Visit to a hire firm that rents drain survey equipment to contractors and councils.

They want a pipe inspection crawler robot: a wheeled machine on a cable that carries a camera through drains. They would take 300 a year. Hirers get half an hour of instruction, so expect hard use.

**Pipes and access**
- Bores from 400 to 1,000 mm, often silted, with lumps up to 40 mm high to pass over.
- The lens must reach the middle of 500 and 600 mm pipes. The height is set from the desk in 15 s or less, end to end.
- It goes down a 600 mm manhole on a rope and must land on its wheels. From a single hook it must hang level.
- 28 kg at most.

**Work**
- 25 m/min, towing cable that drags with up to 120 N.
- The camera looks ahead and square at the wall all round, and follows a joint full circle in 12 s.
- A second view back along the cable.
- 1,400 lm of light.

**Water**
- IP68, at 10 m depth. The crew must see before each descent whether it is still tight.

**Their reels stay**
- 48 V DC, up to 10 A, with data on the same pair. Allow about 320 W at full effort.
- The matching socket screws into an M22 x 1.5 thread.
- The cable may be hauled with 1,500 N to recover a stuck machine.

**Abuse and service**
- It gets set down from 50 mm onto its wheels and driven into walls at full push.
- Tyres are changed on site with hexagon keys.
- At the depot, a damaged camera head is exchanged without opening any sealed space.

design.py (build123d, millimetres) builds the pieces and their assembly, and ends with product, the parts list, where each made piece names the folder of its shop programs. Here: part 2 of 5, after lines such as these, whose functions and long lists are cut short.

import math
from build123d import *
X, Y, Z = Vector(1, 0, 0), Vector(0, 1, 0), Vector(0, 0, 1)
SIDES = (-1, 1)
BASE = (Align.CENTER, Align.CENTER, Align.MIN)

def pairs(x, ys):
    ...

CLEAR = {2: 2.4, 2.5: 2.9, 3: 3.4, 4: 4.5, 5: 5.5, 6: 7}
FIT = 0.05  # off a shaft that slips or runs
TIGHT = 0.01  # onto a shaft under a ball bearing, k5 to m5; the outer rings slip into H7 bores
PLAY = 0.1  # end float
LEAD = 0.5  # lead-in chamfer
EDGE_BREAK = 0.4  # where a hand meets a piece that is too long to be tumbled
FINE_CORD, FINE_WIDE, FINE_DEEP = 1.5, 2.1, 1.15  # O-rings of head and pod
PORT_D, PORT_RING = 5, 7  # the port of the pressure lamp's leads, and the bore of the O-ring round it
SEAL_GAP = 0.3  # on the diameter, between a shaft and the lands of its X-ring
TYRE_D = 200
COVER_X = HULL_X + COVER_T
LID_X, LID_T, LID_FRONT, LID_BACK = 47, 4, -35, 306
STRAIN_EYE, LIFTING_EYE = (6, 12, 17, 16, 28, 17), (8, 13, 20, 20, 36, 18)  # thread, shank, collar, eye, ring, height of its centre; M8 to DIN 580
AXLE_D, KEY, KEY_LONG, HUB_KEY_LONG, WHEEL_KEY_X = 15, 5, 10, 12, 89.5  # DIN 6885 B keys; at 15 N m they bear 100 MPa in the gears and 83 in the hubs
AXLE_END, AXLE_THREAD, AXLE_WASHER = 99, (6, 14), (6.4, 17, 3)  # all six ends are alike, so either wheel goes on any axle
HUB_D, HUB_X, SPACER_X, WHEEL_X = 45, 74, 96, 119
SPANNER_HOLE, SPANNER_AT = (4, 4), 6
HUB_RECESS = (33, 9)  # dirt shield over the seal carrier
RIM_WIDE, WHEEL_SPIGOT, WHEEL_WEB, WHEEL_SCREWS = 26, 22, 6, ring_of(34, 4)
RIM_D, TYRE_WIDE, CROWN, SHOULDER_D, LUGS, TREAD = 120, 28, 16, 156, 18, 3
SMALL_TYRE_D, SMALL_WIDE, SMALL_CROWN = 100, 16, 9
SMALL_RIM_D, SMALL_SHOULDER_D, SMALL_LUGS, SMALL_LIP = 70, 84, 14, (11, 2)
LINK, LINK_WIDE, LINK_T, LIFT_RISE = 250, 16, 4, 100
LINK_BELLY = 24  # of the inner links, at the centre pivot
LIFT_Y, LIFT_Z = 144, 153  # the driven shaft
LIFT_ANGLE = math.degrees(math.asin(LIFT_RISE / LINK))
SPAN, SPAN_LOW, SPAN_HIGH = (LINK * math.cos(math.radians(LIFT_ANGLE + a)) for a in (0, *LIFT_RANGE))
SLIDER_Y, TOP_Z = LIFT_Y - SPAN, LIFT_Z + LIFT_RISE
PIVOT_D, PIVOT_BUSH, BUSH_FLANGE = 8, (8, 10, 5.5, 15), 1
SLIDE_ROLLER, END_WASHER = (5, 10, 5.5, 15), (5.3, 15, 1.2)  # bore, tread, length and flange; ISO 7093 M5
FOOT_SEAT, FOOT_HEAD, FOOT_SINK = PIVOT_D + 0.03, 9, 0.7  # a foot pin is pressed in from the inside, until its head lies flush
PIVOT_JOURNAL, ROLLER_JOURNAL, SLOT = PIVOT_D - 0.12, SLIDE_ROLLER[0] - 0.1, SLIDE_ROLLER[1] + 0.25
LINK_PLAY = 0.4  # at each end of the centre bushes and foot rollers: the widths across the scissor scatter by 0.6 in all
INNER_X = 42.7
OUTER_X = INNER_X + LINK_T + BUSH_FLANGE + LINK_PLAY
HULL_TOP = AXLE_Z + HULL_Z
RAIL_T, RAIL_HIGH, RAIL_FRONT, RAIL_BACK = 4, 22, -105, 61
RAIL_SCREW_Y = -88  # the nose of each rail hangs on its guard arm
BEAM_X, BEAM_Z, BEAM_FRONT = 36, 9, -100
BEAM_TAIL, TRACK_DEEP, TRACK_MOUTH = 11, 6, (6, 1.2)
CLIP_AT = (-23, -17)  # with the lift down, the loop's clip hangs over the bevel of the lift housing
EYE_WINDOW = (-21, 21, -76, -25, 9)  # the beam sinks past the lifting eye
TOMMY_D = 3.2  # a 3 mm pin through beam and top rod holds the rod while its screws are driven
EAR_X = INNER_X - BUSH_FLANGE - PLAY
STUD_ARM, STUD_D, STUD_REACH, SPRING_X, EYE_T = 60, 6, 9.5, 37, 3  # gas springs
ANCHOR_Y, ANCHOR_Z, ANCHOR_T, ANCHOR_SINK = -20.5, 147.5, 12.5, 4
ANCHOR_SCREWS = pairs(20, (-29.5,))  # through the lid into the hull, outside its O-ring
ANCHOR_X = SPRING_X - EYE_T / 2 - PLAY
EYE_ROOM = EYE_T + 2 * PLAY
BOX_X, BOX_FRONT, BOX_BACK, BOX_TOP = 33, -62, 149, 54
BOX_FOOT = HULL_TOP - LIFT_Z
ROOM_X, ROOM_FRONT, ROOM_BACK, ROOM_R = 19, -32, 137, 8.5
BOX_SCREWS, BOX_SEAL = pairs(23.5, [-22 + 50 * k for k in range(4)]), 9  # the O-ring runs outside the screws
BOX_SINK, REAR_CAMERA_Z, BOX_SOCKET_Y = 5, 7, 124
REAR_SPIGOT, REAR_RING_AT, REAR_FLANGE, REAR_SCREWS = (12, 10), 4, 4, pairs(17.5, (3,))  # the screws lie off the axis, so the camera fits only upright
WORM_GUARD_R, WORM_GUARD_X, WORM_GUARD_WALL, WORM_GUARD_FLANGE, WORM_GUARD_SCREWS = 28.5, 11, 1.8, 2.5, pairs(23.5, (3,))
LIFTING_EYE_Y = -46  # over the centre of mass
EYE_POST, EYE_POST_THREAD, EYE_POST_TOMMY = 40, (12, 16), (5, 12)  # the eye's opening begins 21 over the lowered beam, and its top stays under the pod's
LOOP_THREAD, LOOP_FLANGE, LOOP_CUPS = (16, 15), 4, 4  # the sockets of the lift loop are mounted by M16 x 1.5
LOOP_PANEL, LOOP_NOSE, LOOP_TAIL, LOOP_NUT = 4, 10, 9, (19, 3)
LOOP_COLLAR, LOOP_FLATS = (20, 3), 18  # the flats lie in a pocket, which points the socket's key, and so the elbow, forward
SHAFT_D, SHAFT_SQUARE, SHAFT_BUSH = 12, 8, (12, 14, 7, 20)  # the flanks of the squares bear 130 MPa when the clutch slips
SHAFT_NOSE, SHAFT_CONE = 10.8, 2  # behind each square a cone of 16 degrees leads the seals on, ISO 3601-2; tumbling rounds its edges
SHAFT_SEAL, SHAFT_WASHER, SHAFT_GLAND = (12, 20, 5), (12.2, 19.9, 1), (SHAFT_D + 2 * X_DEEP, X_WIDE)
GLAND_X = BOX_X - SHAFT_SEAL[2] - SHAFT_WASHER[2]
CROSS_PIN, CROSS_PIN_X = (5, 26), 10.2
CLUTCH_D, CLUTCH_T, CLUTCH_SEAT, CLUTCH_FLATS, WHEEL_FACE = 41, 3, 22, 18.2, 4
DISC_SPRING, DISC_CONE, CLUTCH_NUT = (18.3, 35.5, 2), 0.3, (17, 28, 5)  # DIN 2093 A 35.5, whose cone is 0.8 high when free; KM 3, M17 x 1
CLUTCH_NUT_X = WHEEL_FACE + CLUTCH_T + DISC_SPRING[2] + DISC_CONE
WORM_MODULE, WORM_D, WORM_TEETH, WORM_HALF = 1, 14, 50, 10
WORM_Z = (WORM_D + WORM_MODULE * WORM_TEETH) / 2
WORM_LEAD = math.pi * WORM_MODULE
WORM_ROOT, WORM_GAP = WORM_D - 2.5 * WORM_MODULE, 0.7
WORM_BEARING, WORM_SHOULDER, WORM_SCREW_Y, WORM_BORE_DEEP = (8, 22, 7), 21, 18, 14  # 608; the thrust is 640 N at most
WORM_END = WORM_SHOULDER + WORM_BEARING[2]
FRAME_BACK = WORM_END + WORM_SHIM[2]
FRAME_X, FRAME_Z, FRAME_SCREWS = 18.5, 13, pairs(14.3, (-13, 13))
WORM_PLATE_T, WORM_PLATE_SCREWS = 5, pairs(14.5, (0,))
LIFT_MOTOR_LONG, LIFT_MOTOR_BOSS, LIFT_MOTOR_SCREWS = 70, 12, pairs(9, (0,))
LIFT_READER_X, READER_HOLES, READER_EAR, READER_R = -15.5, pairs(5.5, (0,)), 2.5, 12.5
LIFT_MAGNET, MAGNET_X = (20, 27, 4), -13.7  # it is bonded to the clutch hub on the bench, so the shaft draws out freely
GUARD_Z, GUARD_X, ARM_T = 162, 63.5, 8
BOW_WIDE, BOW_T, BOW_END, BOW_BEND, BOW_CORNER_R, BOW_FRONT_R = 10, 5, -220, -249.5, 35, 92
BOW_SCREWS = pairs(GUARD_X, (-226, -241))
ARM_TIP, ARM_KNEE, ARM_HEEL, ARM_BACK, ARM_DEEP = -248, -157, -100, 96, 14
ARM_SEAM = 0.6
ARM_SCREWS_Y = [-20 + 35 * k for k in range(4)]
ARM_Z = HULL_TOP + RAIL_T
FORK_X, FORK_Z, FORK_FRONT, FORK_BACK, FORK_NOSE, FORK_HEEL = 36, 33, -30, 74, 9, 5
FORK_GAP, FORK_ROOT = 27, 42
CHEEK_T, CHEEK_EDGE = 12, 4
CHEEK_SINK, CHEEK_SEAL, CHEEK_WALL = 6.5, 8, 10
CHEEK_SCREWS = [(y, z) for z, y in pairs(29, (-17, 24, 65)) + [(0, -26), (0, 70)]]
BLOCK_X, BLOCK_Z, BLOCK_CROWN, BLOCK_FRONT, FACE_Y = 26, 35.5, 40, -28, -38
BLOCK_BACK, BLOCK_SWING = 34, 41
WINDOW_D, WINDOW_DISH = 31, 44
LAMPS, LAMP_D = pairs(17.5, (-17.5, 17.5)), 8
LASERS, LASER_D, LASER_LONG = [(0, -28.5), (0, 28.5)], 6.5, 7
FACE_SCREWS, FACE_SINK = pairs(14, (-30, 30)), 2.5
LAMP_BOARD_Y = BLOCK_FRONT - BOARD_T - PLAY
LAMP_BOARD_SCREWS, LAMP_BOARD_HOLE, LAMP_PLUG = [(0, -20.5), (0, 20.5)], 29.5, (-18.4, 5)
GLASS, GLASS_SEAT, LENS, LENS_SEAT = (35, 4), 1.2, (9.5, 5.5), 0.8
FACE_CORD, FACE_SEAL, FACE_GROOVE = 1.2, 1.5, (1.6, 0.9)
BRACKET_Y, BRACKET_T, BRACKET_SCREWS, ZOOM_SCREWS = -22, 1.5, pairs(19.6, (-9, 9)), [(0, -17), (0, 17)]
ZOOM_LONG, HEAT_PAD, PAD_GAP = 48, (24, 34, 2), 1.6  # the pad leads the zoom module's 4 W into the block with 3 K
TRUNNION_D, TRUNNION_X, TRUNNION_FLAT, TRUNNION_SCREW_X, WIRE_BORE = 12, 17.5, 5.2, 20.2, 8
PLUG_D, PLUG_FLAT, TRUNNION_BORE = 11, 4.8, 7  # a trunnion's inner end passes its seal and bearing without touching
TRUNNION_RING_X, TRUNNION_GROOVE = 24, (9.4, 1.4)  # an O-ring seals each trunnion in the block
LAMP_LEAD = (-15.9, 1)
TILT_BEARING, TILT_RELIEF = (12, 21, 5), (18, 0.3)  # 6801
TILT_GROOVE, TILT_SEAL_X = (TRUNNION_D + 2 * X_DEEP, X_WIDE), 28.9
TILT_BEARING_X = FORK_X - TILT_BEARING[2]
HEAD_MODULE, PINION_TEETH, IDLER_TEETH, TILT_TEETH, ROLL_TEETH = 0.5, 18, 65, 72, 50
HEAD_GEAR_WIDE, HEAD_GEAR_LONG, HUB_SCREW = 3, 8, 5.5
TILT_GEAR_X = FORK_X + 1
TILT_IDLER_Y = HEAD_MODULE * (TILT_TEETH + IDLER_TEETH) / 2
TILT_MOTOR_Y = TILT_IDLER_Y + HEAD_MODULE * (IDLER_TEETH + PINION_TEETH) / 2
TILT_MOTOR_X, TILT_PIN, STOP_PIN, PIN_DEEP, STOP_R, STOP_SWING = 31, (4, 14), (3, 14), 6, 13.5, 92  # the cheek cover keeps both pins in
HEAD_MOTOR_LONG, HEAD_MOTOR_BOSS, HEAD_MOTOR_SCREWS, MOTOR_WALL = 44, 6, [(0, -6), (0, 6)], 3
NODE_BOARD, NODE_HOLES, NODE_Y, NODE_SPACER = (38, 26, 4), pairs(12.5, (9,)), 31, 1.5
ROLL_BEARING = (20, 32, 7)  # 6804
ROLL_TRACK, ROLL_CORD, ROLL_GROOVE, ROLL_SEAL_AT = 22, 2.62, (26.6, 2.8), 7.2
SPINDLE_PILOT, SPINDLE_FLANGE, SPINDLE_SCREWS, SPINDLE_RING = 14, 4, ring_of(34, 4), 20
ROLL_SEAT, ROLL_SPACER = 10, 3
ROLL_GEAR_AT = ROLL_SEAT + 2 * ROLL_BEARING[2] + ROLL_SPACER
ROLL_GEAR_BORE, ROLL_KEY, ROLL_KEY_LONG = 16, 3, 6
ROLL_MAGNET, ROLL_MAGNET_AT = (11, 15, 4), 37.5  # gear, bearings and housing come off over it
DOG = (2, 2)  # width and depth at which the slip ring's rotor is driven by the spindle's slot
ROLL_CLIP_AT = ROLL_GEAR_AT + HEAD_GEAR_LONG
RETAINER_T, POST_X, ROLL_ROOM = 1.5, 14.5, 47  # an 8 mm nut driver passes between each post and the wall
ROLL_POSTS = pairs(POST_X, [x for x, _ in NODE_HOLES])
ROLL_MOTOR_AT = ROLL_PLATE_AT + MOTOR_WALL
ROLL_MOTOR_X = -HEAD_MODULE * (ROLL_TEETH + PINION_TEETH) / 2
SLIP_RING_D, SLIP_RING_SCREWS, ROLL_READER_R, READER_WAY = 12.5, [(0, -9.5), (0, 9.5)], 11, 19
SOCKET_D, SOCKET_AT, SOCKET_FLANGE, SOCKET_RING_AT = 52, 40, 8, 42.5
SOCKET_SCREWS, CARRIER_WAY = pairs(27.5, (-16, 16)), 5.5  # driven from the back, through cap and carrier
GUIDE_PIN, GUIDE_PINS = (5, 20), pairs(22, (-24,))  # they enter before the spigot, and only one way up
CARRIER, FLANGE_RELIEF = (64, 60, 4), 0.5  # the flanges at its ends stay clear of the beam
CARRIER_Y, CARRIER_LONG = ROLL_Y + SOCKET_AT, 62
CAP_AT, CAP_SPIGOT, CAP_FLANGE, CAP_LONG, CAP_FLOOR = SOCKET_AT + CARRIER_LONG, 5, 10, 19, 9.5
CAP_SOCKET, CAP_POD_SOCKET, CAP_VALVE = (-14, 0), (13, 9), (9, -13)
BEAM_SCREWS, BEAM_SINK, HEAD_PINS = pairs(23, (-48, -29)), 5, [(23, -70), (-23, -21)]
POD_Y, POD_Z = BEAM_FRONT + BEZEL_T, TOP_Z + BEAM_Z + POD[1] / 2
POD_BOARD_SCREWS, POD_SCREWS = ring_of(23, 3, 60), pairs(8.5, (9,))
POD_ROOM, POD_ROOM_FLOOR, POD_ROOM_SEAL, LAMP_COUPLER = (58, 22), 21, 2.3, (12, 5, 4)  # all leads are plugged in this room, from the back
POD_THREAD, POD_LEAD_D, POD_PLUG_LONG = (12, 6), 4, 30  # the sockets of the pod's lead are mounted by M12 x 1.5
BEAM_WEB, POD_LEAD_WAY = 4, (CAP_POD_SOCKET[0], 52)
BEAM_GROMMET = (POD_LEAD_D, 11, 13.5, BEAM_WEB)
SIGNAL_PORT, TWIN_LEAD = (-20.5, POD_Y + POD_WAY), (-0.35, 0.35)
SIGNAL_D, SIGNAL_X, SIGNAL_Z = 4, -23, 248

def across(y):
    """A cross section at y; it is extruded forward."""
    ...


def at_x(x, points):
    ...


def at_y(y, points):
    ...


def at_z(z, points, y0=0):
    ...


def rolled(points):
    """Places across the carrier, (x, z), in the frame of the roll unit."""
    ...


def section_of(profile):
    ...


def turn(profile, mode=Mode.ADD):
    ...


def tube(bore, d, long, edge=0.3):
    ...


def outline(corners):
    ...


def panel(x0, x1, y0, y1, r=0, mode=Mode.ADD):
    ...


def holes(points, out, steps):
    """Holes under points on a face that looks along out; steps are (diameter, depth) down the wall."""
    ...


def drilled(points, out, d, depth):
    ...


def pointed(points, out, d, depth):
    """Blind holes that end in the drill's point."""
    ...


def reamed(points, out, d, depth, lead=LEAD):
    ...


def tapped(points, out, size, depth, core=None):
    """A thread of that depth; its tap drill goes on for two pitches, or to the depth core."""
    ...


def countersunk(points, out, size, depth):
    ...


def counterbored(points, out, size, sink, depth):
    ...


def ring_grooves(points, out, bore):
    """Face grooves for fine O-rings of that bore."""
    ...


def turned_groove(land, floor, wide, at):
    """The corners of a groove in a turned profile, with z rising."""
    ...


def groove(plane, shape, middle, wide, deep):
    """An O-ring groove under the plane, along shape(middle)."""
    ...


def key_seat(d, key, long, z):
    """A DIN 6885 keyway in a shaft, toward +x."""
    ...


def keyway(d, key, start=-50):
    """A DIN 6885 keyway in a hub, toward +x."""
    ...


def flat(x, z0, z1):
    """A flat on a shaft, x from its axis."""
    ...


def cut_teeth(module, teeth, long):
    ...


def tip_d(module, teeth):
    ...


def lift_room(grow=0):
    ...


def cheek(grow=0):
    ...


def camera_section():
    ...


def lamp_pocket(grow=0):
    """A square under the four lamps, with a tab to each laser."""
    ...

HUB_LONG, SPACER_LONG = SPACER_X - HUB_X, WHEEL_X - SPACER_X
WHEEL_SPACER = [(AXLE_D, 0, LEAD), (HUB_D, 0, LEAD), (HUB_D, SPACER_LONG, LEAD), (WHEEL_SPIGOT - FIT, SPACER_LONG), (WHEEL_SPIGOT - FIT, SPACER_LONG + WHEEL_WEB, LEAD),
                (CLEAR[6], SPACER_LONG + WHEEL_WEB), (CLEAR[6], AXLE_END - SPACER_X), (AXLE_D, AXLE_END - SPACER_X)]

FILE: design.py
def make_wheel_spacer():
    with BuildPart() as spacer:
        turn(WHEEL_SPACER)
        drilled(at_z(SPACER_LONG, WHEEL_SCREWS), Z, CLEAR[5], SPACER_LONG)
        for s in SIDES:  # for a pin spanner
            pointed([(0, s * HUB_D / 2, SPANNER_AT)], Y * s, *SPANNER_HOLE)
    return spacer.part


RIM_BED = [(RIM_D, 0), (RIM_D, 7), (156, 7, 2), (156, 19, 2), (RIM_D, 19), (RIM_D, RIM_WIDE)]  # a rib keys the rubber
RIM = [(WHEEL_SPIGOT, 0, LEAD), *RIM_BED, (108, RIM_WIDE, 1), (92, WHEEL_WEB), (WHEEL_SPIGOT, WHEEL_WEB)]
SMALL_BORE = AXLE_END - HUB_X
SMALL_HUB = SMALL_BORE + SMALL_LIP[1]  # the lip is clamped against the axle's end
SMALL_BED = [(SMALL_RIM_D, 0), (SMALL_RIM_D, 4), (78, 4, 1), (78, 10, 1), (SMALL_RIM_D, 10), (SMALL_RIM_D, SMALL_WIDE - 2)]
SMALL_RIM = [(HUB_RECESS[0], 0, LEAD), *SMALL_BED, (26, SMALL_WIDE - 2), (26, SMALL_HUB, 2), (SMALL_LIP[0], SMALL_HUB), (SMALL_LIP[0], SMALL_BORE), (AXLE_D, SMALL_BORE),
             (AXLE_D, HUB_RECESS[1], LEAD), HUB_RECESS]


def make_rim():
    with BuildPart() as rim:
        turn(RIM)
        drilled(at_z(0, WHEEL_SCREWS), -Z, CLEAR[5], WHEEL_WEB)
    return rim.part


def make_small_rim():
    with BuildPart() as rim:
        turn(SMALL_RIM)
        keyway(AXLE_D, KEY)
    return rim.part


def tyre(bed, d, wide, crown, shoulder, lugs, tread):
    """Solid rubber, tapered on its outer shoulder to lie in the pipe, with two staggered rows of notches."""
    with BuildPart() as rubber:
        turn([*bed[::-1], (d, 0, 1.5), (d, crown), (shoulder, wide), ((shoulder + bed[0][0]) / 2, wide)])
        floor, pitch = d - 2 * tread, 360 / lugs
        inner = [(floor, -1), (d + 2, -1), (d + 2, crown / 2), (floor, crown / 2)]
        outer = [(floor, crown / 2), (d + 2, crown / 2), (d + 2, wide + 1), (shoulder - 3 * tread, wide + 1), (floor, crown - 1)]
        for notch, start in ((inner, 0), (outer, pitch / 2)):
            with PolarLocations(0, lugs, start):
                add(Solid.revolve(section_of(notch), 0.35 * pitch, Axis.Z), mode=Mode.SUBTRACT)
    return rubber.part


def make_tyre():
    return tyre(RIM_BED, TYRE_D, TYRE_WIDE, CROWN, SHOULDER_D, LUGS, TREAD)


def make_small_tyre():
    return tyre(SMALL_BED, SMALL_TYRE_D, SMALL_WIDE, SMALL_CROWN, SMALL_SHOULDER_D, SMALL_LUGS, TREAD - 1)


# ---- Lift gearbox
def make_lift_housing():
    with BuildPart() as housing:
        foot = Plane.XY.offset(BOX_FOOT)
        with BuildSketch(foot):
            panel(-BOX_X, BOX_X, BOX_FRONT, BOX_BACK, 8)
        extrude(amount=BOX_TOP - BOX_FOOT)
        chamfer(housing.edges().group_by(Axis.Z)[-1], 6)
        extrude(foot * lift_room(), WORM_Z + FRAME_Z - BOX_FOOT, dir=Z, mode=Mode.SUBTRACT)
        tapped(at_z(BOX_FOOT, BOX_SCREWS), -Z, 4, 9)
        counterbored(at_z(BOX_TOP, FRAME_SCREWS), Z, 4, BOX_SINK, BOX_TOP - WORM_Z)
        drilled([(BOX_X, 0, 0)], X, SHAFT_BUSH[1], 2 * BOX_X)
        for s in SIDES:
            reamed([(s * BOX_X, 0, 0)], X * s, SHAFT_SEAL[1], BOX_X - GLAND_X)
            reamed([(s * GLAND_X, 0, 0)], X * s, *SHAFT_GLAND, 0.3)
            with BuildSketch(Plane.YZ.offset(s * BOX_X)):  # lightening panel
                panel(20, ROOM_BACK - 2, 4, 40, 9)
            extrude(amount=-s * 8, mode=Mode.SUBTRACT)
        reamed([(0, BOX_BACK, REAR_CAMERA_Z)], Y, REAR_SPIGOT[0], BOX_BACK - ROOM_BACK)
        tapped([(x, BOX_BACK, REAR_CAMERA_Z + z) for x, z in REAR_SCREWS], Y, 3, 7)
        with BuildSketch(Plane.XY.offset(BOX_TOP - LOOP_PANEL)), Locations((0, BOX_SOCKET_Y)):  # seat of the loop's socket
            RectangleRounded(LOOP_FLATS + 2 * PLAY, LOOP_COLLAR[0] + 4, 6.5)
        extrude(amount=-BOX_TOP / 2, mode=Mode.SUBTRACT)
        drilled([(0, BOX_SOCKET_Y, BOX_TOP)], Z, LOOP_THREAD[0] + 2 * PLAY, LOOP_PANEL)
        tapped([(0, LIFTING_EYE_Y, BOX_TOP)], Z, EYE_POST_THREAD[0], EYE_POST_THREAD[1] + 2)
    return housing.part


POST_PROFILE = [(0, -EYE_POST_THREAD[1]), (EYE_POST_THREAD[0], -EYE_POST_THREAD[1], 1), (EYE_POST_THREAD[0], -3), (10, -3), (10, 0),  # thread relief
                (EYE_POST_THREAD[0], 0), (LIFTING_EYE[2], 0), (LIFTING_EYE[2], EYE_POST, 0.3), (0, EYE_POST)]


def make_eye_post():
    """It holds the lifting eye over the lowered beam, where a hook reaches it from any side."""
    with BuildPart() as post:
        turn(POST_PROFILE)
        tapped([(0, 0, EYE_POST)], Z, LIFTING_EYE[0], LIFTING_EYE[1] + 2)
        drilled([(LIFTING_EYE[2] / 2, 0, EYE_POST_TOMMY[1])], X, EYE_POST_TOMMY[0], LIFTING_EYE[2])
    return post.part


def make_worm_guard():
    """A cup under the lid and a wall behind the worm wheel: with the housing they shut it in."""
    under, back = BOX_FOOT - LID_T, WORM_GUARD_R + WORM_GUARD_WALL
    with BuildPart() as guard:
        with BuildSketch(Plane.YZ):
            Circle(back)
            panel(-back, back, under, back, mode=Mode.SUBTRACT)
        extrude(amount=WORM_GUARD_X + WORM_GUARD_WALL, both=True)
        with BuildSketch(Plane.XY.offset(under)):
            panel(-ROOM_X - 0.5, ROOM_X + 0.5, ROOM_FRONT - 2, back + 2, 2)
            with Locations((0, WORM_GUARD_SCREWS[1][1])):
                SlotCenterToCenter(2 * WORM_GUARD_SCREWS[1][0], 10)
        extrude(amount=-WORM_GUARD_FLANGE)
        with BuildSketch(Plane.YZ):
            Circle(WORM_GUARD_R)
        extrude(amount=WORM_GUARD_X, both=True, mode=Mode.SUBTRACT)
        with BuildSketch(across(back)):
            panel(-ROOM_X + 0.3, ROOM_X - 0.3, under, WORM_Z - FRAME_Z)
            with Locations((LIFT_READER_X, WORM_Z - FRAME_Z)):  # it holds the reader's lead against the worm frame
                SlotOverall(6, 2.6, rotation=90, mode=Mode.SUBTRACT)
        extrude(amount=WORM_GUARD_WALL)
        drilled(at_z(under, WORM_GUARD_SCREWS), Z, CLEAR[3], WORM_GUARD_FLANGE)
    return guard.part


def make_worm_frame():
    with BuildPart() as frame:
        with BuildSketch() as plan:
            panel(-FRAME_X, FRAME_X, -WORM_END - 3, FRAME_BACK)
            fillet(plan.vertices().group_by(Axis.Y)[0], ROOM_R)
            panel(-10.5, 10.5, -WORM_SHOULDER, WORM_SHOULDER, 3.5, Mode.SUBTRACT)
        extrude(amount=FRAME_Z, both=True)
        reamed([(0, FRAME_BACK, 0)], Y, WORM_BEARING[1], FRAME_BACK + WORM_END)
        drilled([(0, FRAME_BACK, 0)], Y, 17, FRAME_BACK + WORM_END + 3)
        tapped(at_y(FRAME_BACK, WORM_PLATE_SCREWS), Y, 3, 8)
        tapped(at_z(FRAME_Z, FRAME_SCREWS), Z, 4, 9)
        tapped([(LIFT_READER_X, y, -FRAME_Z) for y, _ in READER_HOLES], -Z, 2, 5)
    return frame.part


def make_worm_plate():
    with BuildPart() as plate:
        with BuildSketch():
            RectangleRounded(2 * FRAME_X, 2 * FRAME_Z - 1, 2)
        extrude(amount=WORM_PLATE_T)
        drilled([(0, 0, 0)], -Z, LIFT_MOTOR_BOSS, WORM_PLATE_T)
        drilled(at_z(0, WORM_PLATE_SCREWS), -Z, CLEAR[3], WORM_PLATE_T)
        countersunk(at_z(0, LIFT_MOTOR_SCREWS), -Z, 2, WORM_PLATE_T)
    return plate.part


WORM_TIP, WORM_SEAT = WORM_D + 2 * WORM_MODULE, WORM_BEARING[0] + TIGHT / 2
WORM = [(0, LEAD - WORM_END), (WORM_SEAT, LEAD - WORM_END, LEAD), (WORM_SEAT, -WORM_SHOULDER), (11, -WORM_SHOULDER), (11, -WORM_HALF), (WORM_TIP, -WORM_HALF, 1),
        (WORM_TIP, WORM_HALF, 1), (11, WORM_HALF), (11, WORM_SHOULDER), (WORM_SEAT, WORM_SHOULDER), (WORM_SEAT, WORM_END - LEAD, LEAD), (0, WORM_END - LEAD)]


def make_worm():
    root, out, start = WORM_ROOT / 2, WORM_TIP / 2 + 0.2, -4.5 * WORM_LEAD
    mouth = WORM_GAP / 2 + (out - root) * math.tan(math.radians(20))
    gap = Face(Wire.make_polygon([(r, 0, start + z) for r, z in ((root, -WORM_GAP / 2), (out, -mouth), (out, mouth), (root, WORM_GAP / 2))]))
    one_turn = Solid.sweep(gap, Edge.make_helix(WORM_LEAD, WORM_LEAD, root, (0, 0, start)), is_frenet=True)
    with BuildPart() as worm:
        turn(WORM)
        for k in range(9):
            add(Pos(0, 0, k * WORM_LEAD) * one_turn, mode=Mode.SUBTRACT)
        drilled([(0, 0, WORM_END)], Z, 4, WORM_BORE_DEEP)
        drilled([(WORM_D / 2, 0, WORM_SCREW_Y)], X, 3, WORM_D / 2)  # M3
    return worm.part


BUSH_FACE = ROOM_X - BUSH_FLANGE - PLAY
SEAT_END, CLUTCH_RELIEF = WHEEL_FACE + CLUTCH_T - 2 * PLAY, (CLUTCH_NUT_X - 1.1, CLUTCH_NUT_X + 0.4)
CLUTCH_HUB = [(SHAFT_D, -BUSH_FACE, LEAD), (LIFT_MAGNET[0] - FIT, -BUSH_FACE, 0.3), (LIFT_MAGNET[0] - FIT, MAGNET_X), (CROSS_PIN[1], MAGNET_X),
              (CROSS_PIN[1], -WHEEL_FACE - CLUTCH_T), (CLUTCH_D, -WHEEL_FACE - CLUTCH_T, LEAD), (CLUTCH_D, -WHEEL_FACE),
              (CLUTCH_SEAT - FIT, -WHEEL_FACE), (CLUTCH_SEAT - FIT, SEAT_END, 0.3), (18, SEAT_END), (18, CLUTCH_RELIEF[0]), (15.6, CLUTCH_RELIEF[0]), (15.6, CLUTCH_RELIEF[1]),
              (CLUTCH_NUT[0], CLUTCH_RELIEF[1]), (CLUTCH_NUT[0], BUSH_FACE, 0.7), (SHAFT_D, BUSH_FACE, LEAD)]


def make_clutch_hub():
    with BuildPart() as hub:
        turn(CLUTCH_HUB)
        for s in SIDES:  # they drive the pressure plate
            flat(s * CLUTCH_FLATS / 2, WHEEL_FACE - 0.5, SEAT_END)
        drilled([(0, CROSS_PIN[1] / 2, -CROSS_PIN_X)], Y, *CROSS_PIN)
    return hub.part


def make_clutch_plate():
    with BuildPart() as plate:
        Cylinder(CLUTCH_D / 2, CLUTCH_T, align=BASE)
        with BuildSketch():
            Circle(CLUTCH_SEAT / 2 + 0.15)
            Rectangle(CLUTCH_FLATS + 0.3, CLUTCH_D, mode=Mode.INTERSECT)
        extrude(amount=CLUTCH_T, mode=Mode.SUBTRACT)
    return plate.part


SHAFT_END = OUTER_X + LINK_T - 2 * PLAY
SHAFT_TIP = [(SHAFT_D - FIT, OUTER_X - SHAFT_CONE), (SHAFT_NOSE, OUTER_X), (SHAFT_NOSE, SHAFT_END), (0, SHAFT_END)]
LIFT_SHAFT = [(d, -z) for d, z in SHAFT_TIP[::-1]] + SHAFT_TIP


def make_lift_shaft():
    with BuildPart() as shaft:
        turn(LIFT_SHAFT)
        for s in SIDES:
            with BuildSketch(Plane.XY.offset(s * OUTER_X)):
                Circle(SHAFT_D)
                Rectangle(SHAFT_SQUARE - FIT, SHAFT_SQUARE - FIT, rotation=-LIFT_ANGLE, mode=Mode.SUBTRACT)
            extrude(amount=s * LINK_T, mode=Mode.SUBTRACT)
            chamfer(shaft.faces().sort_by(Axis((0, 0, 0), Z * s))[-1].edges(), 0.3)
            tapped([(0, 0, s * SHAFT_END)], Z * s, 5, 10)
        drilled([(0, SHAFT_D / 2, -CROSS_PIN_X)], Y, CROSS_PIN[0], SHAFT_D)
    return shaft.part


SLEEVE_X = BOX_X + 2 * PLAY
SHAFT_SLEEVE = tube(SHAFT_D, 23, OUTER_X - SLEEVE_X, LEAD)


def make_shaft_sleeve():
    with BuildPart() as sleeve:
        turn(SHAFT_SLEEVE)
    return sleeve.part


# ---- Scissor
def outer_link_outline():
    with BuildSketch() as shape:
        with Locations((LINK / 2, 0)):
            SlotCenterToCenter(LINK, LINK_WIDE)
        Circle(11)
        fillet([v for v in shape.vertices() if 0 < v.X < LINK_WIDE], 20)
    return shape.face()


def make_outer_link():
    with BuildPart() as link:
        extrude(outer_link_outline(), LINK_T, dir=Z)
        Box(SHAFT_SQUARE, SHAFT_SQUARE, 2 * LINK_T, mode=Mode.SUBTRACT)
        for x, d in ((STUD_ARM, 4.1), (LINK / 2, 4.1), (LINK, 5.1)):
            drilled([(x, 0, LINK_T)], Z, d, LINK_T)
    return link.part


def make_inner_link():
    with BuildPart() as link:
        with BuildSketch():
            with BuildLine():
                for s in SIDES:
                    ThreePointArc((0, s * LINK_WIDE / 2), (LINK / 2, s * LINK_BELLY / 2), (LINK, s * LINK_WIDE / 2))
                for x, s in zip((0, LINK), SIDES):
                    ThreePointArc((x, -LINK_WIDE / 2), (x + s * LINK_WIDE / 2, 0), (x, LINK_WIDE / 2))
            make_face()
        extrude(amount=LINK_T)
        reamed([(0, 0, 0)], -Z, PIVOT_D, LINK_T, FOOT_SINK)
        for x, d in ((LINK / 2, PIVOT_BUSH[1]), (LINK, 5.1)):
            drilled([(x, 0, LINK_T)], Z, d, LINK_T)
    return link.part


def eye_journal(z, d=3.9, room=EYE_ROOM):
    """The end of a pin that carries a gas spring's eye or a roller, with its DIN 6799 groove."""
    clip = z + room
    return [(d, z), (d, clip), (3.2, clip), (3.2, clip + 0.65), (d, clip + 0.65), (d, clip + 1.5, 0.3), (0, clip + 1.5)]


PIN_SHANK, STAND_OFF = PIVOT_BUSH[2] + 2 * LINK_PLAY, OUTER_X - BEAM_X - BUSH_FLANGE - PLAY
PIVOT_PIN = [(0, 0), (PIVOT_JOURNAL, 0, 0.3), (PIVOT_JOURNAL, PIN_SHANK), (14, PIN_SHANK), (14, PIN_SHANK + 2, 0.8), (0, PIN_SHANK + 2)]
SLIDER_PIN = [(0, 0), (10.5, 0, 0.3), (10.5, STAND_OFF, 0.3), (ROLLER_JOURNAL, STAND_OFF), (ROLLER_JOURNAL, STAND_OFF + 6, LEAD), (0, STAND_OFF + 6)]
ROLLER_ROOM = SLIDE_ROLLER[2] + 2 * LINK_PLAY
FOOT_PIN = [(0, 0), (FOOT_HEAD, 0), (FOOT_HEAD, FOOT_SINK - (FOOT_HEAD - PIVOT_D) / 2), (FOOT_SEAT, FOOT_SINK), (FOOT_SEAT, LINK_T, 0.3),
            *eye_journal(LINK_T, ROLLER_JOURNAL, ROLLER_ROOM + END_WASHER[2])]
ROLLER_SECTION = [(SLIDE_ROLLER[0], 0, LEAD), (SLIDE_ROLLER[3], 0), (SLIDE_ROLLER[3], BUSH_FLANGE), (SLIDE_ROLLER[1], BUSH_FLANGE),
                  (SLIDE_ROLLER[1], SLIDE_ROLLER[2], LEAD), (SLIDE_ROLLER[0], SLIDE_ROLLER[2])]
TOP_ROD = [(0, -INNER_X), (PIVOT_JOURNAL, -INNER_X, 0.3), (PIVOT_JOURNAL, INNER_X, 0.3), (0, INNER_X)]
SPRING_STUD = [(0, 0), (8, 0, 0.3), (8, STUD_REACH, 0.3), *eye_journal(STUD_REACH)]
ANCHOR_END = [(STUD_D - FIT, ANCHOR_X, 0.3), *eye_journal(ANCHOR_X)]
ANCHOR_PIN = [(d, -z, *edge) for d, z, *edge in ANCHOR_END[::-1]] + ANCHOR_END


def make_pivot_pin():
    with BuildPart() as pin:
        turn(PIVOT_PIN)
        drilled([(0, 0, 0)], -Z, 4, 10)  # M4
    return pin.part


def make_slider_pin():
    with BuildPart() as pin:
        turn(SLIDER_PIN)
        tapped([(0, 0, 0)], -Z, 5, 7.5)
    return pin.part


def make_foot_pin():
    with BuildPart() as pin:
        turn(FOOT_PIN)
    return pin.part


def make_slide_roller():
    with BuildPart() as roller:
        turn(ROLLER_SECTION)
    return roller.part


def make_top_rod():
    with BuildPart() as rod:
        turn(TOP_ROD)
        for s in SIDES:
            tapped([(0, 0, s * INNER_X)], Z * s, 5, 9)
        drilled([(0, PIVOT_D / 2, 0)], Y, TOMMY_D, PIVOT_D)
    return rod.part


def make_spring_stud():
    with BuildPart() as stud:
        turn(SPRING_STUD)
        tapped([(0, 0, 0)], -Z, 4, 7)
    return stud.part


def make_anchor_pin():
    with BuildPart() as pin:
        turn(ANCHOR_PIN)
    return pin.part


def make_spring_anchor():
    """Its origin is on the hull's top, over the front axle."""
    with BuildPart() as anchor:
        with BuildSketch():
            panel(-ANCHOR_X, ANCHOR_X, LID_FRONT, ANCHOR_Y + STUD_D, 2)
        extrude(amount=ANCHOR_T)
        chamfer(anchor.edges().group_by(Axis.Z)[-1], LEAD)
        counterbored(at_z(ANCHOR_T, ANCHOR_SCREWS), Z, 4, ANCHOR_SINK, ANCHOR_T)
        drilled([(ANCHOR_X, ANCHOR_Y, ANCHOR_Z - HULL_TOP)], X, STUD_D, 2 * ANCHOR_X)
    return anchor.part


def make_right_rail():
    """Its origin is on the hull's top, over the front axle. The ends of the slot stop the lift."""
    with BuildPart() as rail:
        with BuildSketch(Plane.YZ.offset(OUTER_X)) as web:
            outline([(RAIL_FRONT, 0, 5), (ARM_BACK, 0), (ARM_BACK, RAIL_T), (RAIL_BACK, RAIL_T), (RAIL_BACK, RAIL_HIGH, 4), (RAIL_FRONT, RAIL_HIGH, 4)])
            fillet(web.vertices().sort_by_distance((RAIL_BACK, RAIL_T))[0], 7)
            with Locations((LIFT_Y - (SPAN_LOW + SPAN_HIGH) / 2, LIFT_Z - HULL_TOP)):
                SlotOverall(SPAN_LOW - SPAN_HIGH + SLIDE_ROLLER[1] + PLAY, SLOT, mode=Mode.SUBTRACT)
        extrude(amount=RAIL_T)
        with BuildSketch():
            panel(OUTER_X, COVER_X, ARM_HEEL, ARM_BACK)
        extrude(amount=RAIL_T)
        drilled([(GUARD_X, y, RAIL_T) for y in (RAIL_SCREW_Y, *ARM_SCREWS_Y)], Z, CLEAR[4], RAIL_T)
    return rail.part


def make_left_rail():
    right = make_right_rail()
    with BuildPart() as rail:
        mirror(right, Plane.YZ)
    return rail.part


def make_top_beam():
    """Its origin is the rear pivot."""
    front = BEAM_FRONT - LIFT_Y
    with BuildPart() as beam:
        with BuildSketch() as plan:
            outline([(-BEAM_X, front, 4), (BEAM_X, front, 4), (BEAM_X, -18), (EAR_X, -9), (EAR_X, BEAM_TAIL, 2), (-EAR_X, BEAM_TAIL, 2), (-EAR_X, -9), (-BEAM_X, -18)])
            fillet([v for v in plan.vertices() if abs(v.Y + 18) < 0.01], 10)
        extrude(amount=BEAM_Z, both=True)
        chamfer(beam.edges().group_by(Axis.Z)[-1], 1)
        with BuildSketch(Plane.XY.offset(-BEAM_Z)):  # lightening pocket
            panel(-26, 26, CARRIER_Y + CARRIER_LONG - LIFT_Y + 2, *EYE_WINDOW[3:])
        extrude(amount=2 * BEAM_Z - BEAM_WEB, mode=Mode.SUBTRACT)
        with BuildSketch():
            panel(*EYE_WINDOW)
        extrude(amount=BEAM_Z, mode=Mode.SUBTRACT)
        for s in SIDES:
            with BuildSketch(Plane.YZ.offset(s * BEAM_X)):  # track of the slider, flared at its mouth
                with Locations(((front - SPAN_HIGH) / 2, 0)):
                    SlotCenterToCenter(-front - SPAN_HIGH + 1, SLOT)
                throat, lip = front + TRACK_MOUTH[0], SLOT / 2 + TRACK_MOUTH[1]
                outline([(front, -lip), (throat, -SLOT / 2), (throat, SLOT / 2), (front, lip)])
            extrude(amount=-s * TRACK_DEEP, mode=Mode.SUBTRACT)
        drilled([(EAR_X, 0, 0)], X, PIVOT_BUSH[1], 2 * EAR_X)
        counterbored(at_z(BEAM_Z, BEAM_SCREWS, -LIFT_Y), Z, 4, BEAM_SINK, 2 * BEAM_Z)
        counterbored(at_z(-BEAM_Z, POD_SCREWS, POD_Y - LIFT_Y), -Z, 4, BEAM_SINK, 2 * BEAM_Z)
        drilled([(0, 0, BEAM_Z)], Z, TOMMY_D, 2 * BEAM_Z)
        reamed(at_z(-BEAM_Z, HEAD_PINS, -LIFT_Y), -Z, GUIDE_PIN[0] + PLAY, 2 * BEAM_Z)
        drilled(at_z(BEAM_Z, [POD_LEAD_WAY], -LIFT_Y), Z, BEAM_GROMMET[1], BEAM_WEB)
        drilled(at_z(BEAM_Z, [SIGNAL_PORT], -LIFT_Y), Z, PORT_D, TOP_Z + BEAM_Z - SIGNAL_Z + 1.5)
        ring_grooves(at_z(BEAM_Z, [SIGNAL_PORT], -LIFT_Y), Z, PORT_RING)
        pointed([(SIGNAL_X, front, SIGNAL_Z - TOP_Z)], -Y, SIGNAL_D, SIGNAL_PORT[1] - BEAM_FRONT + 3)
        tapped(at_z(-BEAM_Z, [CLIP_AT]), -Z, 4, 8)
    return beam.part


# ---- Guard
def guard_arm_outline():
    step = GUARD_Z - BOW_T
    with BuildSketch() as shape:
        outline([(ARM_TIP, GUARD_Z - ARM_DEEP, 3), (ARM_KNEE, GUARD_Z - ARM_DEEP), (ARM_HEEL, ARM_Z), (ARM_BACK, ARM_Z), (ARM_BACK, GUARD_Z, 4),
                 (ARM_KNEE + ARM_SEAM, GUARD_Z), (ARM_KNEE, GUARD_Z - ARM_SEAM), (ARM_KNEE - ARM_SEAM, GUARD_Z), (BOW_END + 0.3, GUARD_Z), (BOW_END + 0.3, step), (ARM_TIP, step)])
    return shape.face()


def make_guard_arm():
    with BuildPart() as arm:
        extrude(guard_arm_outline(), ARM_T, dir=Z)
        chamfer(arm.edges().filter_by(Plane.XY), EDGE_BREAK)
        drilled([(y, GUARD_Z, ARM_T / 2) for _, y in BOW_SCREWS[::2]], Y, 4, ARM_DEEP)  # M4
        drilled([(y, GUARD_Z, ARM_T / 2) for y in ARM_SCREWS_Y], Y, CLEAR[4], GUARD_Z - ARM_Z)
        tapped([(RAIL_SCREW_Y, ARM_Z, ARM_T / 2)], -Y, 4, 7.5)
    return arm.part


def bow_outline(shrink):
    """Two corner arcs and a flatter one across the front."""
    corner = Vector(GUARD_X + BOW_WIDE / 2 - BOW_CORNER_R, BOW_BEND)
    reach = BOW_FRONT_R - BOW_CORNER_R
    middle = Vector(0, BOW_BEND + math.sqrt(reach**2 - corner.X**2))
    x = corner.X + BOW_CORNER_R - shrink
    blend = middle + (corner - middle) * ((BOW_FRONT_R - shrink) / reach)
    with BuildSketch() as shape:
        with BuildLine():
            Polyline((-x, BOW_BEND), (-x, BOW_END), (x, BOW_END), (x, BOW_BEND))
            for s in SIDES:
                TangentArc((s * x, BOW_BEND), (s * blend.X, blend.Y), tangent=(0, -1))
            ThreePointArc((-blend.X, blend.Y), (0, middle.Y - BOW_FRONT_R + shrink), blend)
        make_face()
    return shape.face()


def make_guard_bow():
    with BuildPart() as bow:
        extrude(bow_outline(0), BOW_T, dir=Z)
        extrude(bow_outline(BOW_WIDE), BOW_T, dir=Z, mode=Mode.SUBTRACT)
        countersunk(at_z(BOW_T, BOW_SCREWS), Z, 4, BOW_T)
    return bow.part

# ---- Carrier and roll unit
def make_carrier():
    """The rear body of the head: it shuts in the roll drive, and hangs under the beam. Its origin is its front mouth."""
    top = CARRIER[1] / 2
    with BuildPart() as carrier:
        with BuildSketch(across(CARRIER_LONG)):
            RectangleRounded(*CARRIER)
        extrude(amount=CARRIER_LONG)
        for y, out in ((0, -Y), (CARRIER_LONG, Y)):
            reamed([(0, y, 0)], out, SOCKET_D, CARRIER_LONG, 0.8)
        drilled(at_y(0, SOCKET_SCREWS), -Y, CARRIER_WAY, CARRIER_LONG)
        reamed(at_y(0, GUIDE_PINS), -Y, GUIDE_PIN[0] + PLAY, GUIDE_PIN[1] - SOCKET_FLANGE + 1)
        tapped(at_z(top, BEAM_SCREWS, -CARRIER_Y), Z, 4, 8)
        reamed(at_z(top, HEAD_PINS, -CARRIER_Y), Z, GUIDE_PIN[0], SOCKET_FLANGE + LEAD, 0.3)
    return carrier.part


def socket_spigot(ring_at):
    return turned_groove(SOCKET_D - FIT, SOCKET_D - 2 * FINE_DEEP, FINE_WIDE, ring_at)


def square_flange():
    """Cuts a turned flange to the carrier's width, and a little under its height."""
    with BuildSketch() as shape:
        RectangleRounded(CARRIER[1] - 2 * FLANGE_RELIEF, CARRIER[0], CARRIER[2])
    extrude(shape.sketch, 50, both=True, mode=Mode.INTERSECT)


FLANGE_D = 85
CARRIER_CAP = [(0, -CAP_SPIGOT), (SOCKET_D - FIT, -CAP_SPIGOT, LEAD), *socket_spigot(-CAP_SPIGOT / 2), (SOCKET_D - FIT, 0), (FLANGE_D, 0), (FLANGE_D, CAP_FLANGE),
               (SOCKET_D, CAP_FLANGE), (SOCKET_D, CAP_LONG, 1), (0, CAP_LONG)]


def make_carrier_cap():
    """The head's back wall, with its fill valve and the sealed sockets of the lift loop and the pod's lead."""
    with BuildPart() as cap:
        turn(CARRIER_CAP)
        square_flange()
        drilled([(0, 0, -CAP_SPIGOT)], -Z, ROLL_ROOM, CAP_SPIGOT + CAP_FLOOR)
        drilled(at_z(0, rolled(SOCKET_SCREWS)), -Z, CLEAR[4], CAP_FLANGE)
        for spot, thread in ((CAP_SOCKET, LOOP_THREAD[0]), (CAP_POD_SOCKET, POD_THREAD[0]), (CAP_VALVE, 8)):  # M16 x 1.5, M12 x 1.5, M8
            drilled(at_z(CAP_LONG, rolled([spot])), Z, thread, CAP_LONG - CAP_FLOOR)
    return cap.part


ROLL_END = ROLL_MOTOR_AT - LEAD
ROLL_LAND = ROLL_TRACK + SEAL_GAP
ROLL_HOUSING = [(46, 1, LEAD), (58, 1, 1.5), (58, SOCKET_AT - SOCKET_FLANGE), (FLANGE_D, SOCKET_AT - SOCKET_FLANGE), (FLANGE_D, SOCKET_AT), (SOCKET_D - FIT, SOCKET_AT),
                *socket_spigot(SOCKET_RING_AT), (SOCKET_D - FIT, ROLL_END, LEAD), (ROLL_ROOM, ROLL_END, LEAD), (ROLL_ROOM, ROLL_GEAR_AT),
                (ROLL_BEARING[1], ROLL_GEAR_AT, LEAD), (ROLL_BEARING[1], ROLL_SEAT), (28, ROLL_SEAT), (28, ROLL_SEAT - 0.4), (ROLL_LAND, ROLL_SEAT - 0.4),
                *turned_groove(ROLL_LAND, *ROLL_GROOVE, ROLL_SEAL_AT)[::-1], (ROLL_LAND, SPINDLE_FLANGE + 0.5), (46, SPINDLE_FLANGE + 0.5)]


def make_roll_housing():
    with BuildPart() as housing:
        turn(ROLL_HOUSING)
        square_flange()
        drilled(at_z(SOCKET_AT, rolled(SOCKET_SCREWS)), Z, 4, SOCKET_FLANGE)  # M4
        reamed(at_z(SOCKET_AT, rolled(GUIDE_PINS)), Z, GUIDE_PIN[0], SOCKET_FLANGE, 0.3)
        tapped(at_z(ROLL_GEAR_AT, ROLL_POSTS), Z, 3, 6.5)
    return housing.part


SPINDLE_END, SPINDLE_SEAT = ROLL_MAGNET_AT + 4.5, ROLL_BEARING[0] + TIGHT
SPINDLE = [(WIRE_BORE, -3, LEAD), (SPINDLE_PILOT - FIT, -3, LEAD), (SPINDLE_PILOT - FIT, 0), (44, 0), (44, SPINDLE_FLANGE, LEAD), (ROLL_TRACK, SPINDLE_FLANGE),
           (ROLL_TRACK, ROLL_SEAT - 1), (ROLL_TRACK - 0.6, ROLL_SEAT),  # a ramp for the seal
           (SPINDLE_SEAT, ROLL_SEAT), (SPINDLE_SEAT, ROLL_GEAR_AT - PLAY, LEAD), (ROLL_GEAR_BORE - FIT, ROLL_GEAR_AT - PLAY),
           (ROLL_GEAR_BORE - FIT, ROLL_CLIP_AT), (15.2, ROLL_CLIP_AT), (15.2, ROLL_CLIP_AT + 1.1), (ROLL_GEAR_BORE - FIT, ROLL_CLIP_AT + 1.1),  # DIN 471 groove
           (ROLL_GEAR_BORE - FIT, ROLL_MAGNET_AT, 0.3), (ROLL_MAGNET[0] - FIT, ROLL_MAGNET_AT), (ROLL_MAGNET[0] - FIT, SPINDLE_END, 0.3), (WIRE_BORE, SPINDLE_END, 0.3)]


def make_spindle():
    with BuildPart() as spindle:
        turn(SPINDLE)
        key_seat(ROLL_GEAR_BORE, ROLL_KEY, ROLL_KEY_LONG, ROLL_GEAR_AT + HEAD_GEAR_LONG / 2)
        countersunk(at_z(SPINDLE_FLANGE, SPINDLE_SCREWS), Z, 3, SPINDLE_FLANGE)
        with Locations((0, 0, SPINDLE_END)):
            Box(DOG[0] + 2 * PLAY, ROLL_MAGNET[1], 2 * (DOG[1] + PLAY), mode=Mode.SUBTRACT)
    return spindle.part


INNER_SPACER, OUTER_SPACER = ([(bore, 0, 0.3), (d, 0), *tube(bore, d, ROLL_SPACER)[2:]] for bore, d in ((ROLL_BEARING[0] + PLAY, 23.5), (28.5, ROLL_BEARING[1] - PLAY)))


def make_inner_spacer():
    with BuildPart() as spacer:
        turn(INNER_SPACER)
    return spacer.part


def make_outer_spacer():
    with BuildPart() as spacer:
        turn(OUTER_SPACER)
    return spacer.part


def make_bearing_retainer():
    with BuildPart() as retainer:
        with BuildSketch():
            Circle(ROLL_ROOM / 2 - 0.2)
            Circle(14.5, mode=Mode.SUBTRACT)
        extrude(amount=RETAINER_T)
        drilled(at_z(0, ROLL_POSTS), -Z, CLEAR[3], RETAINER_T)
    return retainer.part


ROLL_PLATE = tube(SLIP_RING_D, ROLL_ROOM - FIT, MOTOR_WALL)
ROLL_MOTOR_SCREWS = [(ROLL_MOTOR_X + x, y) for x, y in HEAD_MOTOR_SCREWS]


def make_roll_plate():
    with BuildPart() as plate:
        turn(ROLL_PLATE)
        drilled(at_z(0, [*ROLL_POSTS, (READER_WAY, 0)]), -Z, CLEAR[3], MOTOR_WALL)
        drilled([(ROLL_MOTOR_X, 0, 0)], -Z, HEAD_MOTOR_BOSS, MOTOR_WALL)
        drilled(at_z(0, ROLL_MOTOR_SCREWS), -Z, CLEAR[2], MOTOR_WALL)
        drilled(at_z(0, SLIP_RING_SCREWS + [(ROLL_READER_R, y) for y, _ in READER_HOLES]), -Z, 2, MOTOR_WALL)  # M2
    return plate.part


def head_gear(teeth, bore, hub):
    tip = tip_d(HEAD_MODULE, teeth)
    return [(bore, 0, 0.3), (tip, 0), (tip, HEAD_GEAR_WIDE), (hub, HEAD_GEAR_WIDE), (hub, HEAD_GEAR_LONG, 0.3), (bore, HEAD_GEAR_LONG, 0.3)]


PINION, ROLL_GEAR, TILT_GEAR = head_gear(PINION_TEETH, 3, 7.5), head_gear(ROLL_TEETH, ROLL_GEAR_BORE, 23), head_gear(TILT_TEETH, TRUNNION_D, 20)
TILT_IDLER = [(TILT_PIN[0] + 0.1, -0.9, 0.3), (8, -0.9), (8, 0), *head_gear(IDLER_TEETH, TILT_PIN[0] + 0.1, 8)[1:]]


def make_pinion():
    with BuildPart() as gear:
        turn(PINION)
        cut_teeth(HEAD_MODULE, PINION_TEETH, HEAD_GEAR_LONG)
        drilled([(4, 0, HUB_SCREW)], X, 2, 4)  # M2
    return gear.part


def make_roll_gear():
    with BuildPart() as gear:
        turn(ROLL_GEAR)
        cut_teeth(HEAD_MODULE, ROLL_TEETH, HEAD_GEAR_LONG)
        keyway(ROLL_GEAR_BORE, ROLL_KEY)
    return gear.part


def make_tilt_gear():
    with BuildPart() as gear:
        turn(TILT_GEAR)
        cut_teeth(HEAD_MODULE, TILT_TEETH, HEAD_GEAR_LONG)
        with BuildSketch():  # the stop pin runs in this slot
            SlotArc(Edge.make_circle(STOP_R, start_angle=-STOP_SWING, end_angle=STOP_SWING), STOP_PIN[0] + 0.4)
        extrude(amount=HEAD_GEAR_WIDE, mode=Mode.SUBTRACT)
        drilled([(-10, 0, HUB_SCREW)], -X, 3, 10)  # M3
    return gear.part


def make_tilt_idler():
    with BuildPart() as gear:
        turn(TILT_IDLER)
        cut_teeth(HEAD_MODULE, IDLER_TEETH, HEAD_GEAR_LONG)
    return gear.part


# ---- Fork and camera
CHEEK_NODE_SCREWS = [(NODE_Y - v, u) for u, v in NODE_HOLES]


def make_fork():
    with BuildPart() as fork:
        extrude(Plane.YZ * cheek(), FORK_X, both=True)
        with BuildSketch():
            panel(-FORK_GAP, FORK_GAP, FORK_FRONT, FORK_ROOT)
        extrude(amount=FORK_Z, both=True, mode=Mode.SUBTRACT)
        with BuildSketch(Plane.YZ.offset(-FORK_X)), Locations((TILT_MOTOR_Y, 0)):  # room of the tilt motor
            SlotOverall(42, 18, rotation=90)
        extrude(amount=FORK_X + TILT_MOTOR_X, mode=Mode.SUBTRACT)
        drilled([(FORK_X, 0, 0)], X, TRUNNION_D + SEAL_GAP, 2 * FORK_X)
        for s in SIDES:
            reamed([(s * FORK_X, 0, 0)], X * s, TILT_BEARING[1], TILT_BEARING[2], 0.3)
            drilled([(s * TILT_BEARING_X, 0, 0)], X * s, *TILT_RELIEF)
            drilled([(s * (TILT_SEAL_X + TILT_GROOVE[1] / 2), 0, 0)], X * s, *TILT_GROOVE)
            tapped(at_x(s * FORK_X, CHEEK_SCREWS), X * s, 2.5, 5.5)
        drilled([(FORK_X, TILT_MOTOR_Y, 0)], X, 17, FORK_X - TILT_MOTOR_X - MOTOR_WALL)
        drilled([(FORK_X, TILT_MOTOR_Y, 0)], X, HEAD_MOTOR_BOSS, 6)
        drilled([(FORK_X, TILT_MOTOR_Y + y, z) for y, z in HEAD_MOTOR_SCREWS], X, CLEAR[2], 6)
        drilled([(FORK_X, TILT_IDLER_Y, 0)], X, TILT_PIN[0], PIN_DEEP + 0.5)
        drilled([(FORK_X, STOP_R, 0)], X, STOP_PIN[0], PIN_DEEP + 0.5)
        tapped(at_x(-FORK_X, CHEEK_NODE_SCREWS), -X, 3, 5.5)
        tapped([(-FORK_X, y, -READER_R) for y, _ in READER_HOLES], -X, 2, 5)
        drilled([(0, FORK_BACK, 0)], Y, SPINDLE_PILOT, FORK_BACK - TILT_MOTOR_Y)
        tapped(at_y(FORK_BACK, SPINDLE_SCREWS), Y, 3, 7)
        ring_grooves([(0, FORK_BACK, 0)], Y, SPINDLE_RING)
    return fork.part


def make_cheek_cover():
    with BuildPart() as cover:
        extrude(cheek(), CHEEK_T, dir=Z)
        chamfer(cover.edges().group_by(Axis.Z)[-1], CHEEK_EDGE)
        extrude(cheek(-CHEEK_WALL), CHEEK_T - 2.5, dir=Z, mode=Mode.SUBTRACT)
        groove(Plane((0, 0, 0), X, -Z), cheek, -CHEEK_SEAL, FINE_WIDE, FINE_DEEP)
        counterbored(at_z(CHEEK_T, CHEEK_SCREWS), Z, 2.5, CHEEK_SINK, CHEEK_T)
    return cover.part


def make_camera_block():
    with BuildPart() as block:
        extrude(across(BLOCK_BACK) * camera_section(), BLOCK_BACK - BLOCK_FRONT, dir=-Y)
        with BuildSketch(Plane.YZ):  # its back clears the root of the fork
            Circle(BLOCK_SWING)
            panel(BLOCK_FRONT, 0, -BLOCK_SWING, BLOCK_SWING)
        extrude(amount=FORK_X, both=True, mode=Mode.INTERSECT)
        with BuildSketch(across(BRACKET_Y + ZOOM_LONG + PAD_GAP)):  # room of the zoom module
            RectangleRounded(34, 45, 6.5)
        extrude(amount=BLOCK_BACK - BLOCK_FRONT, mode=Mode.SUBTRACT)
        with BuildSketch(across(BRACKET_Y)):  # ledges for its bracket
            RectangleRounded(45, 26, 3)
        extrude(amount=BRACKET_Y - BLOCK_FRONT, mode=Mode.SUBTRACT)
        groove(across(BLOCK_FRONT), lamp_pocket, FACE_SEAL, *FACE_GROOVE)
        for s in SIDES:
            reamed([(s * BLOCK_X, 0, 0)], X * s, PLUG_D, BLOCK_X)
        holes(at_y(BRACKET_Y, pairs(TRUNNION_SCREW_X, (0,))), -Y, [(CLEAR[3], 0), (CLEAR[3], 9), (3, 9), (3, -BRACKET_Y)])  # M3 set screws
        tapped(at_y(BRACKET_Y, BRACKET_SCREWS), -Y, 2, 5.5)
        tapped(at_y(BLOCK_FRONT, FACE_SCREWS), -Y, 2.5, 6)
        drilled(at_y(BLOCK_FRONT, LASERS), -Y, CLEAR[3], 3)  # room for the lasers' leads
    return block.part


def make_faceplate():
    with BuildPart() as plate:
        extrude(across(BLOCK_FRONT) * camera_section(), BLOCK_FRONT - FACE_Y, dir=-Y)
        chamfer(plate.edges().group_by(Axis.Y)[0], 1.5)
        extrude(across(BLOCK_FRONT) * lamp_pocket(), BLOCK_FRONT - LAMP_BOARD_Y, dir=-Y, mode=Mode.SUBTRACT)
        drilled([(0, FACE_Y, 0)], -Y, WINDOW_DISH, 0.8)
        reamed([(0, FACE_Y + 0.8, 0)], -Y, WINDOW_D, 9, 1.2)
        drilled([(0, LAMP_BOARD_Y, 0)], Y, GLASS[0] + 0.3, GLASS[1] + GLASS_SEAT)
        drilled(at_y(LAMP_BOARD_Y, LAMPS), Y, LENS[0] + 0.3, LENS[1] + LENS_SEAT)
        reamed(at_y(FACE_Y, LAMPS), -Y, LAMP_D, 9, 1)
        drilled(at_y(FACE_Y, LASERS), -Y, LASER_D, LASER_LONG)
        drilled(at_y(FACE_Y, LASERS), -Y, 3.2, 9)
        counterbored(at_y(FACE_Y, FACE_SCREWS), -Y, 2.5, FACE_SINK, BLOCK_FRONT - FACE_Y)
        tapped(at_y(LAMP_BOARD_Y, LAMP_BOARD_SCREWS), Y, 2, 4.5)
    return plate.part


def make_camera_bracket():
    with BuildPart() as bracket:
        with BuildSketch():
            RectangleRounded(44.4, 25, 3)
            RectangleRounded(26, 41, 6)
            Circle(13.3, mode=Mode.SUBTRACT)
            with Locations((LAMP_LEAD[0] - 0.4, 0)):  # way for the lamp lead
                SlotOverall(9, 3, rotation=90, mode=Mode.SUBTRACT)
        extrude(amount=BRACKET_T)
        drilled(at_z(0, BRACKET_SCREWS + ZOOM_SCREWS), -Z, CLEAR[2], BRACKET_T)
    return bracket.part


def trunnion_profile(end, seat_d):
    plug = PLUG_D - FIT
    return [(TRUNNION_BORE, TRUNNION_X, 0.3), (plug, TRUNNION_X, LEAD), *turned_groove(plug, *TRUNNION_GROOVE, TRUNNION_RING_X), (plug, BLOCK_X), (TRUNNION_SEAT, FORK_GAP + LEAD),
            (TRUNNION_SEAT, FORK_X), (14.5, FORK_X), (14.5, TILT_GEAR_X), (seat_d, TILT_GEAR_X), (seat_d, end, 0.3), (TRUNNION_BORE, end, 0.3)]


TRUNNION_SEAT = TRUNNION_D + TIGHT
DRIVE_TRUNNION, WIRE_TRUNNION = trunnion_profile(TILT_GEAR_X + HEAD_GEAR_LONG, TRUNNION_D - FIT), trunnion_profile(TILT_GEAR_X + 4, TRUNNION_D)


def make_drive_trunnion():
    with BuildPart() as trunnion:
        turn(DRIVE_TRUNNION)
        flat(-PLUG_FLAT, TRUNNION_X, TRUNNION_SCREW_X + 2)
        flat(-TRUNNION_FLAT, TILT_GEAR_X + HUB_SCREW - 2, TILT_GEAR_X + HEAD_GEAR_LONG)
    return trunnion.part


def make_wire_trunnion():
    with BuildPart() as trunnion:
        turn(WIRE_TRUNNION)
        flat(-PLUG_FLAT, TRUNNION_X, TRUNNION_SCREW_X + 2)
    return trunnion.part


# ---- Lamp pod
def pod_room(grow=0):
    with BuildSketch() as opening:
        SlotOverall(*[size + 2 * grow for size in POD_ROOM])
    return opening.face()
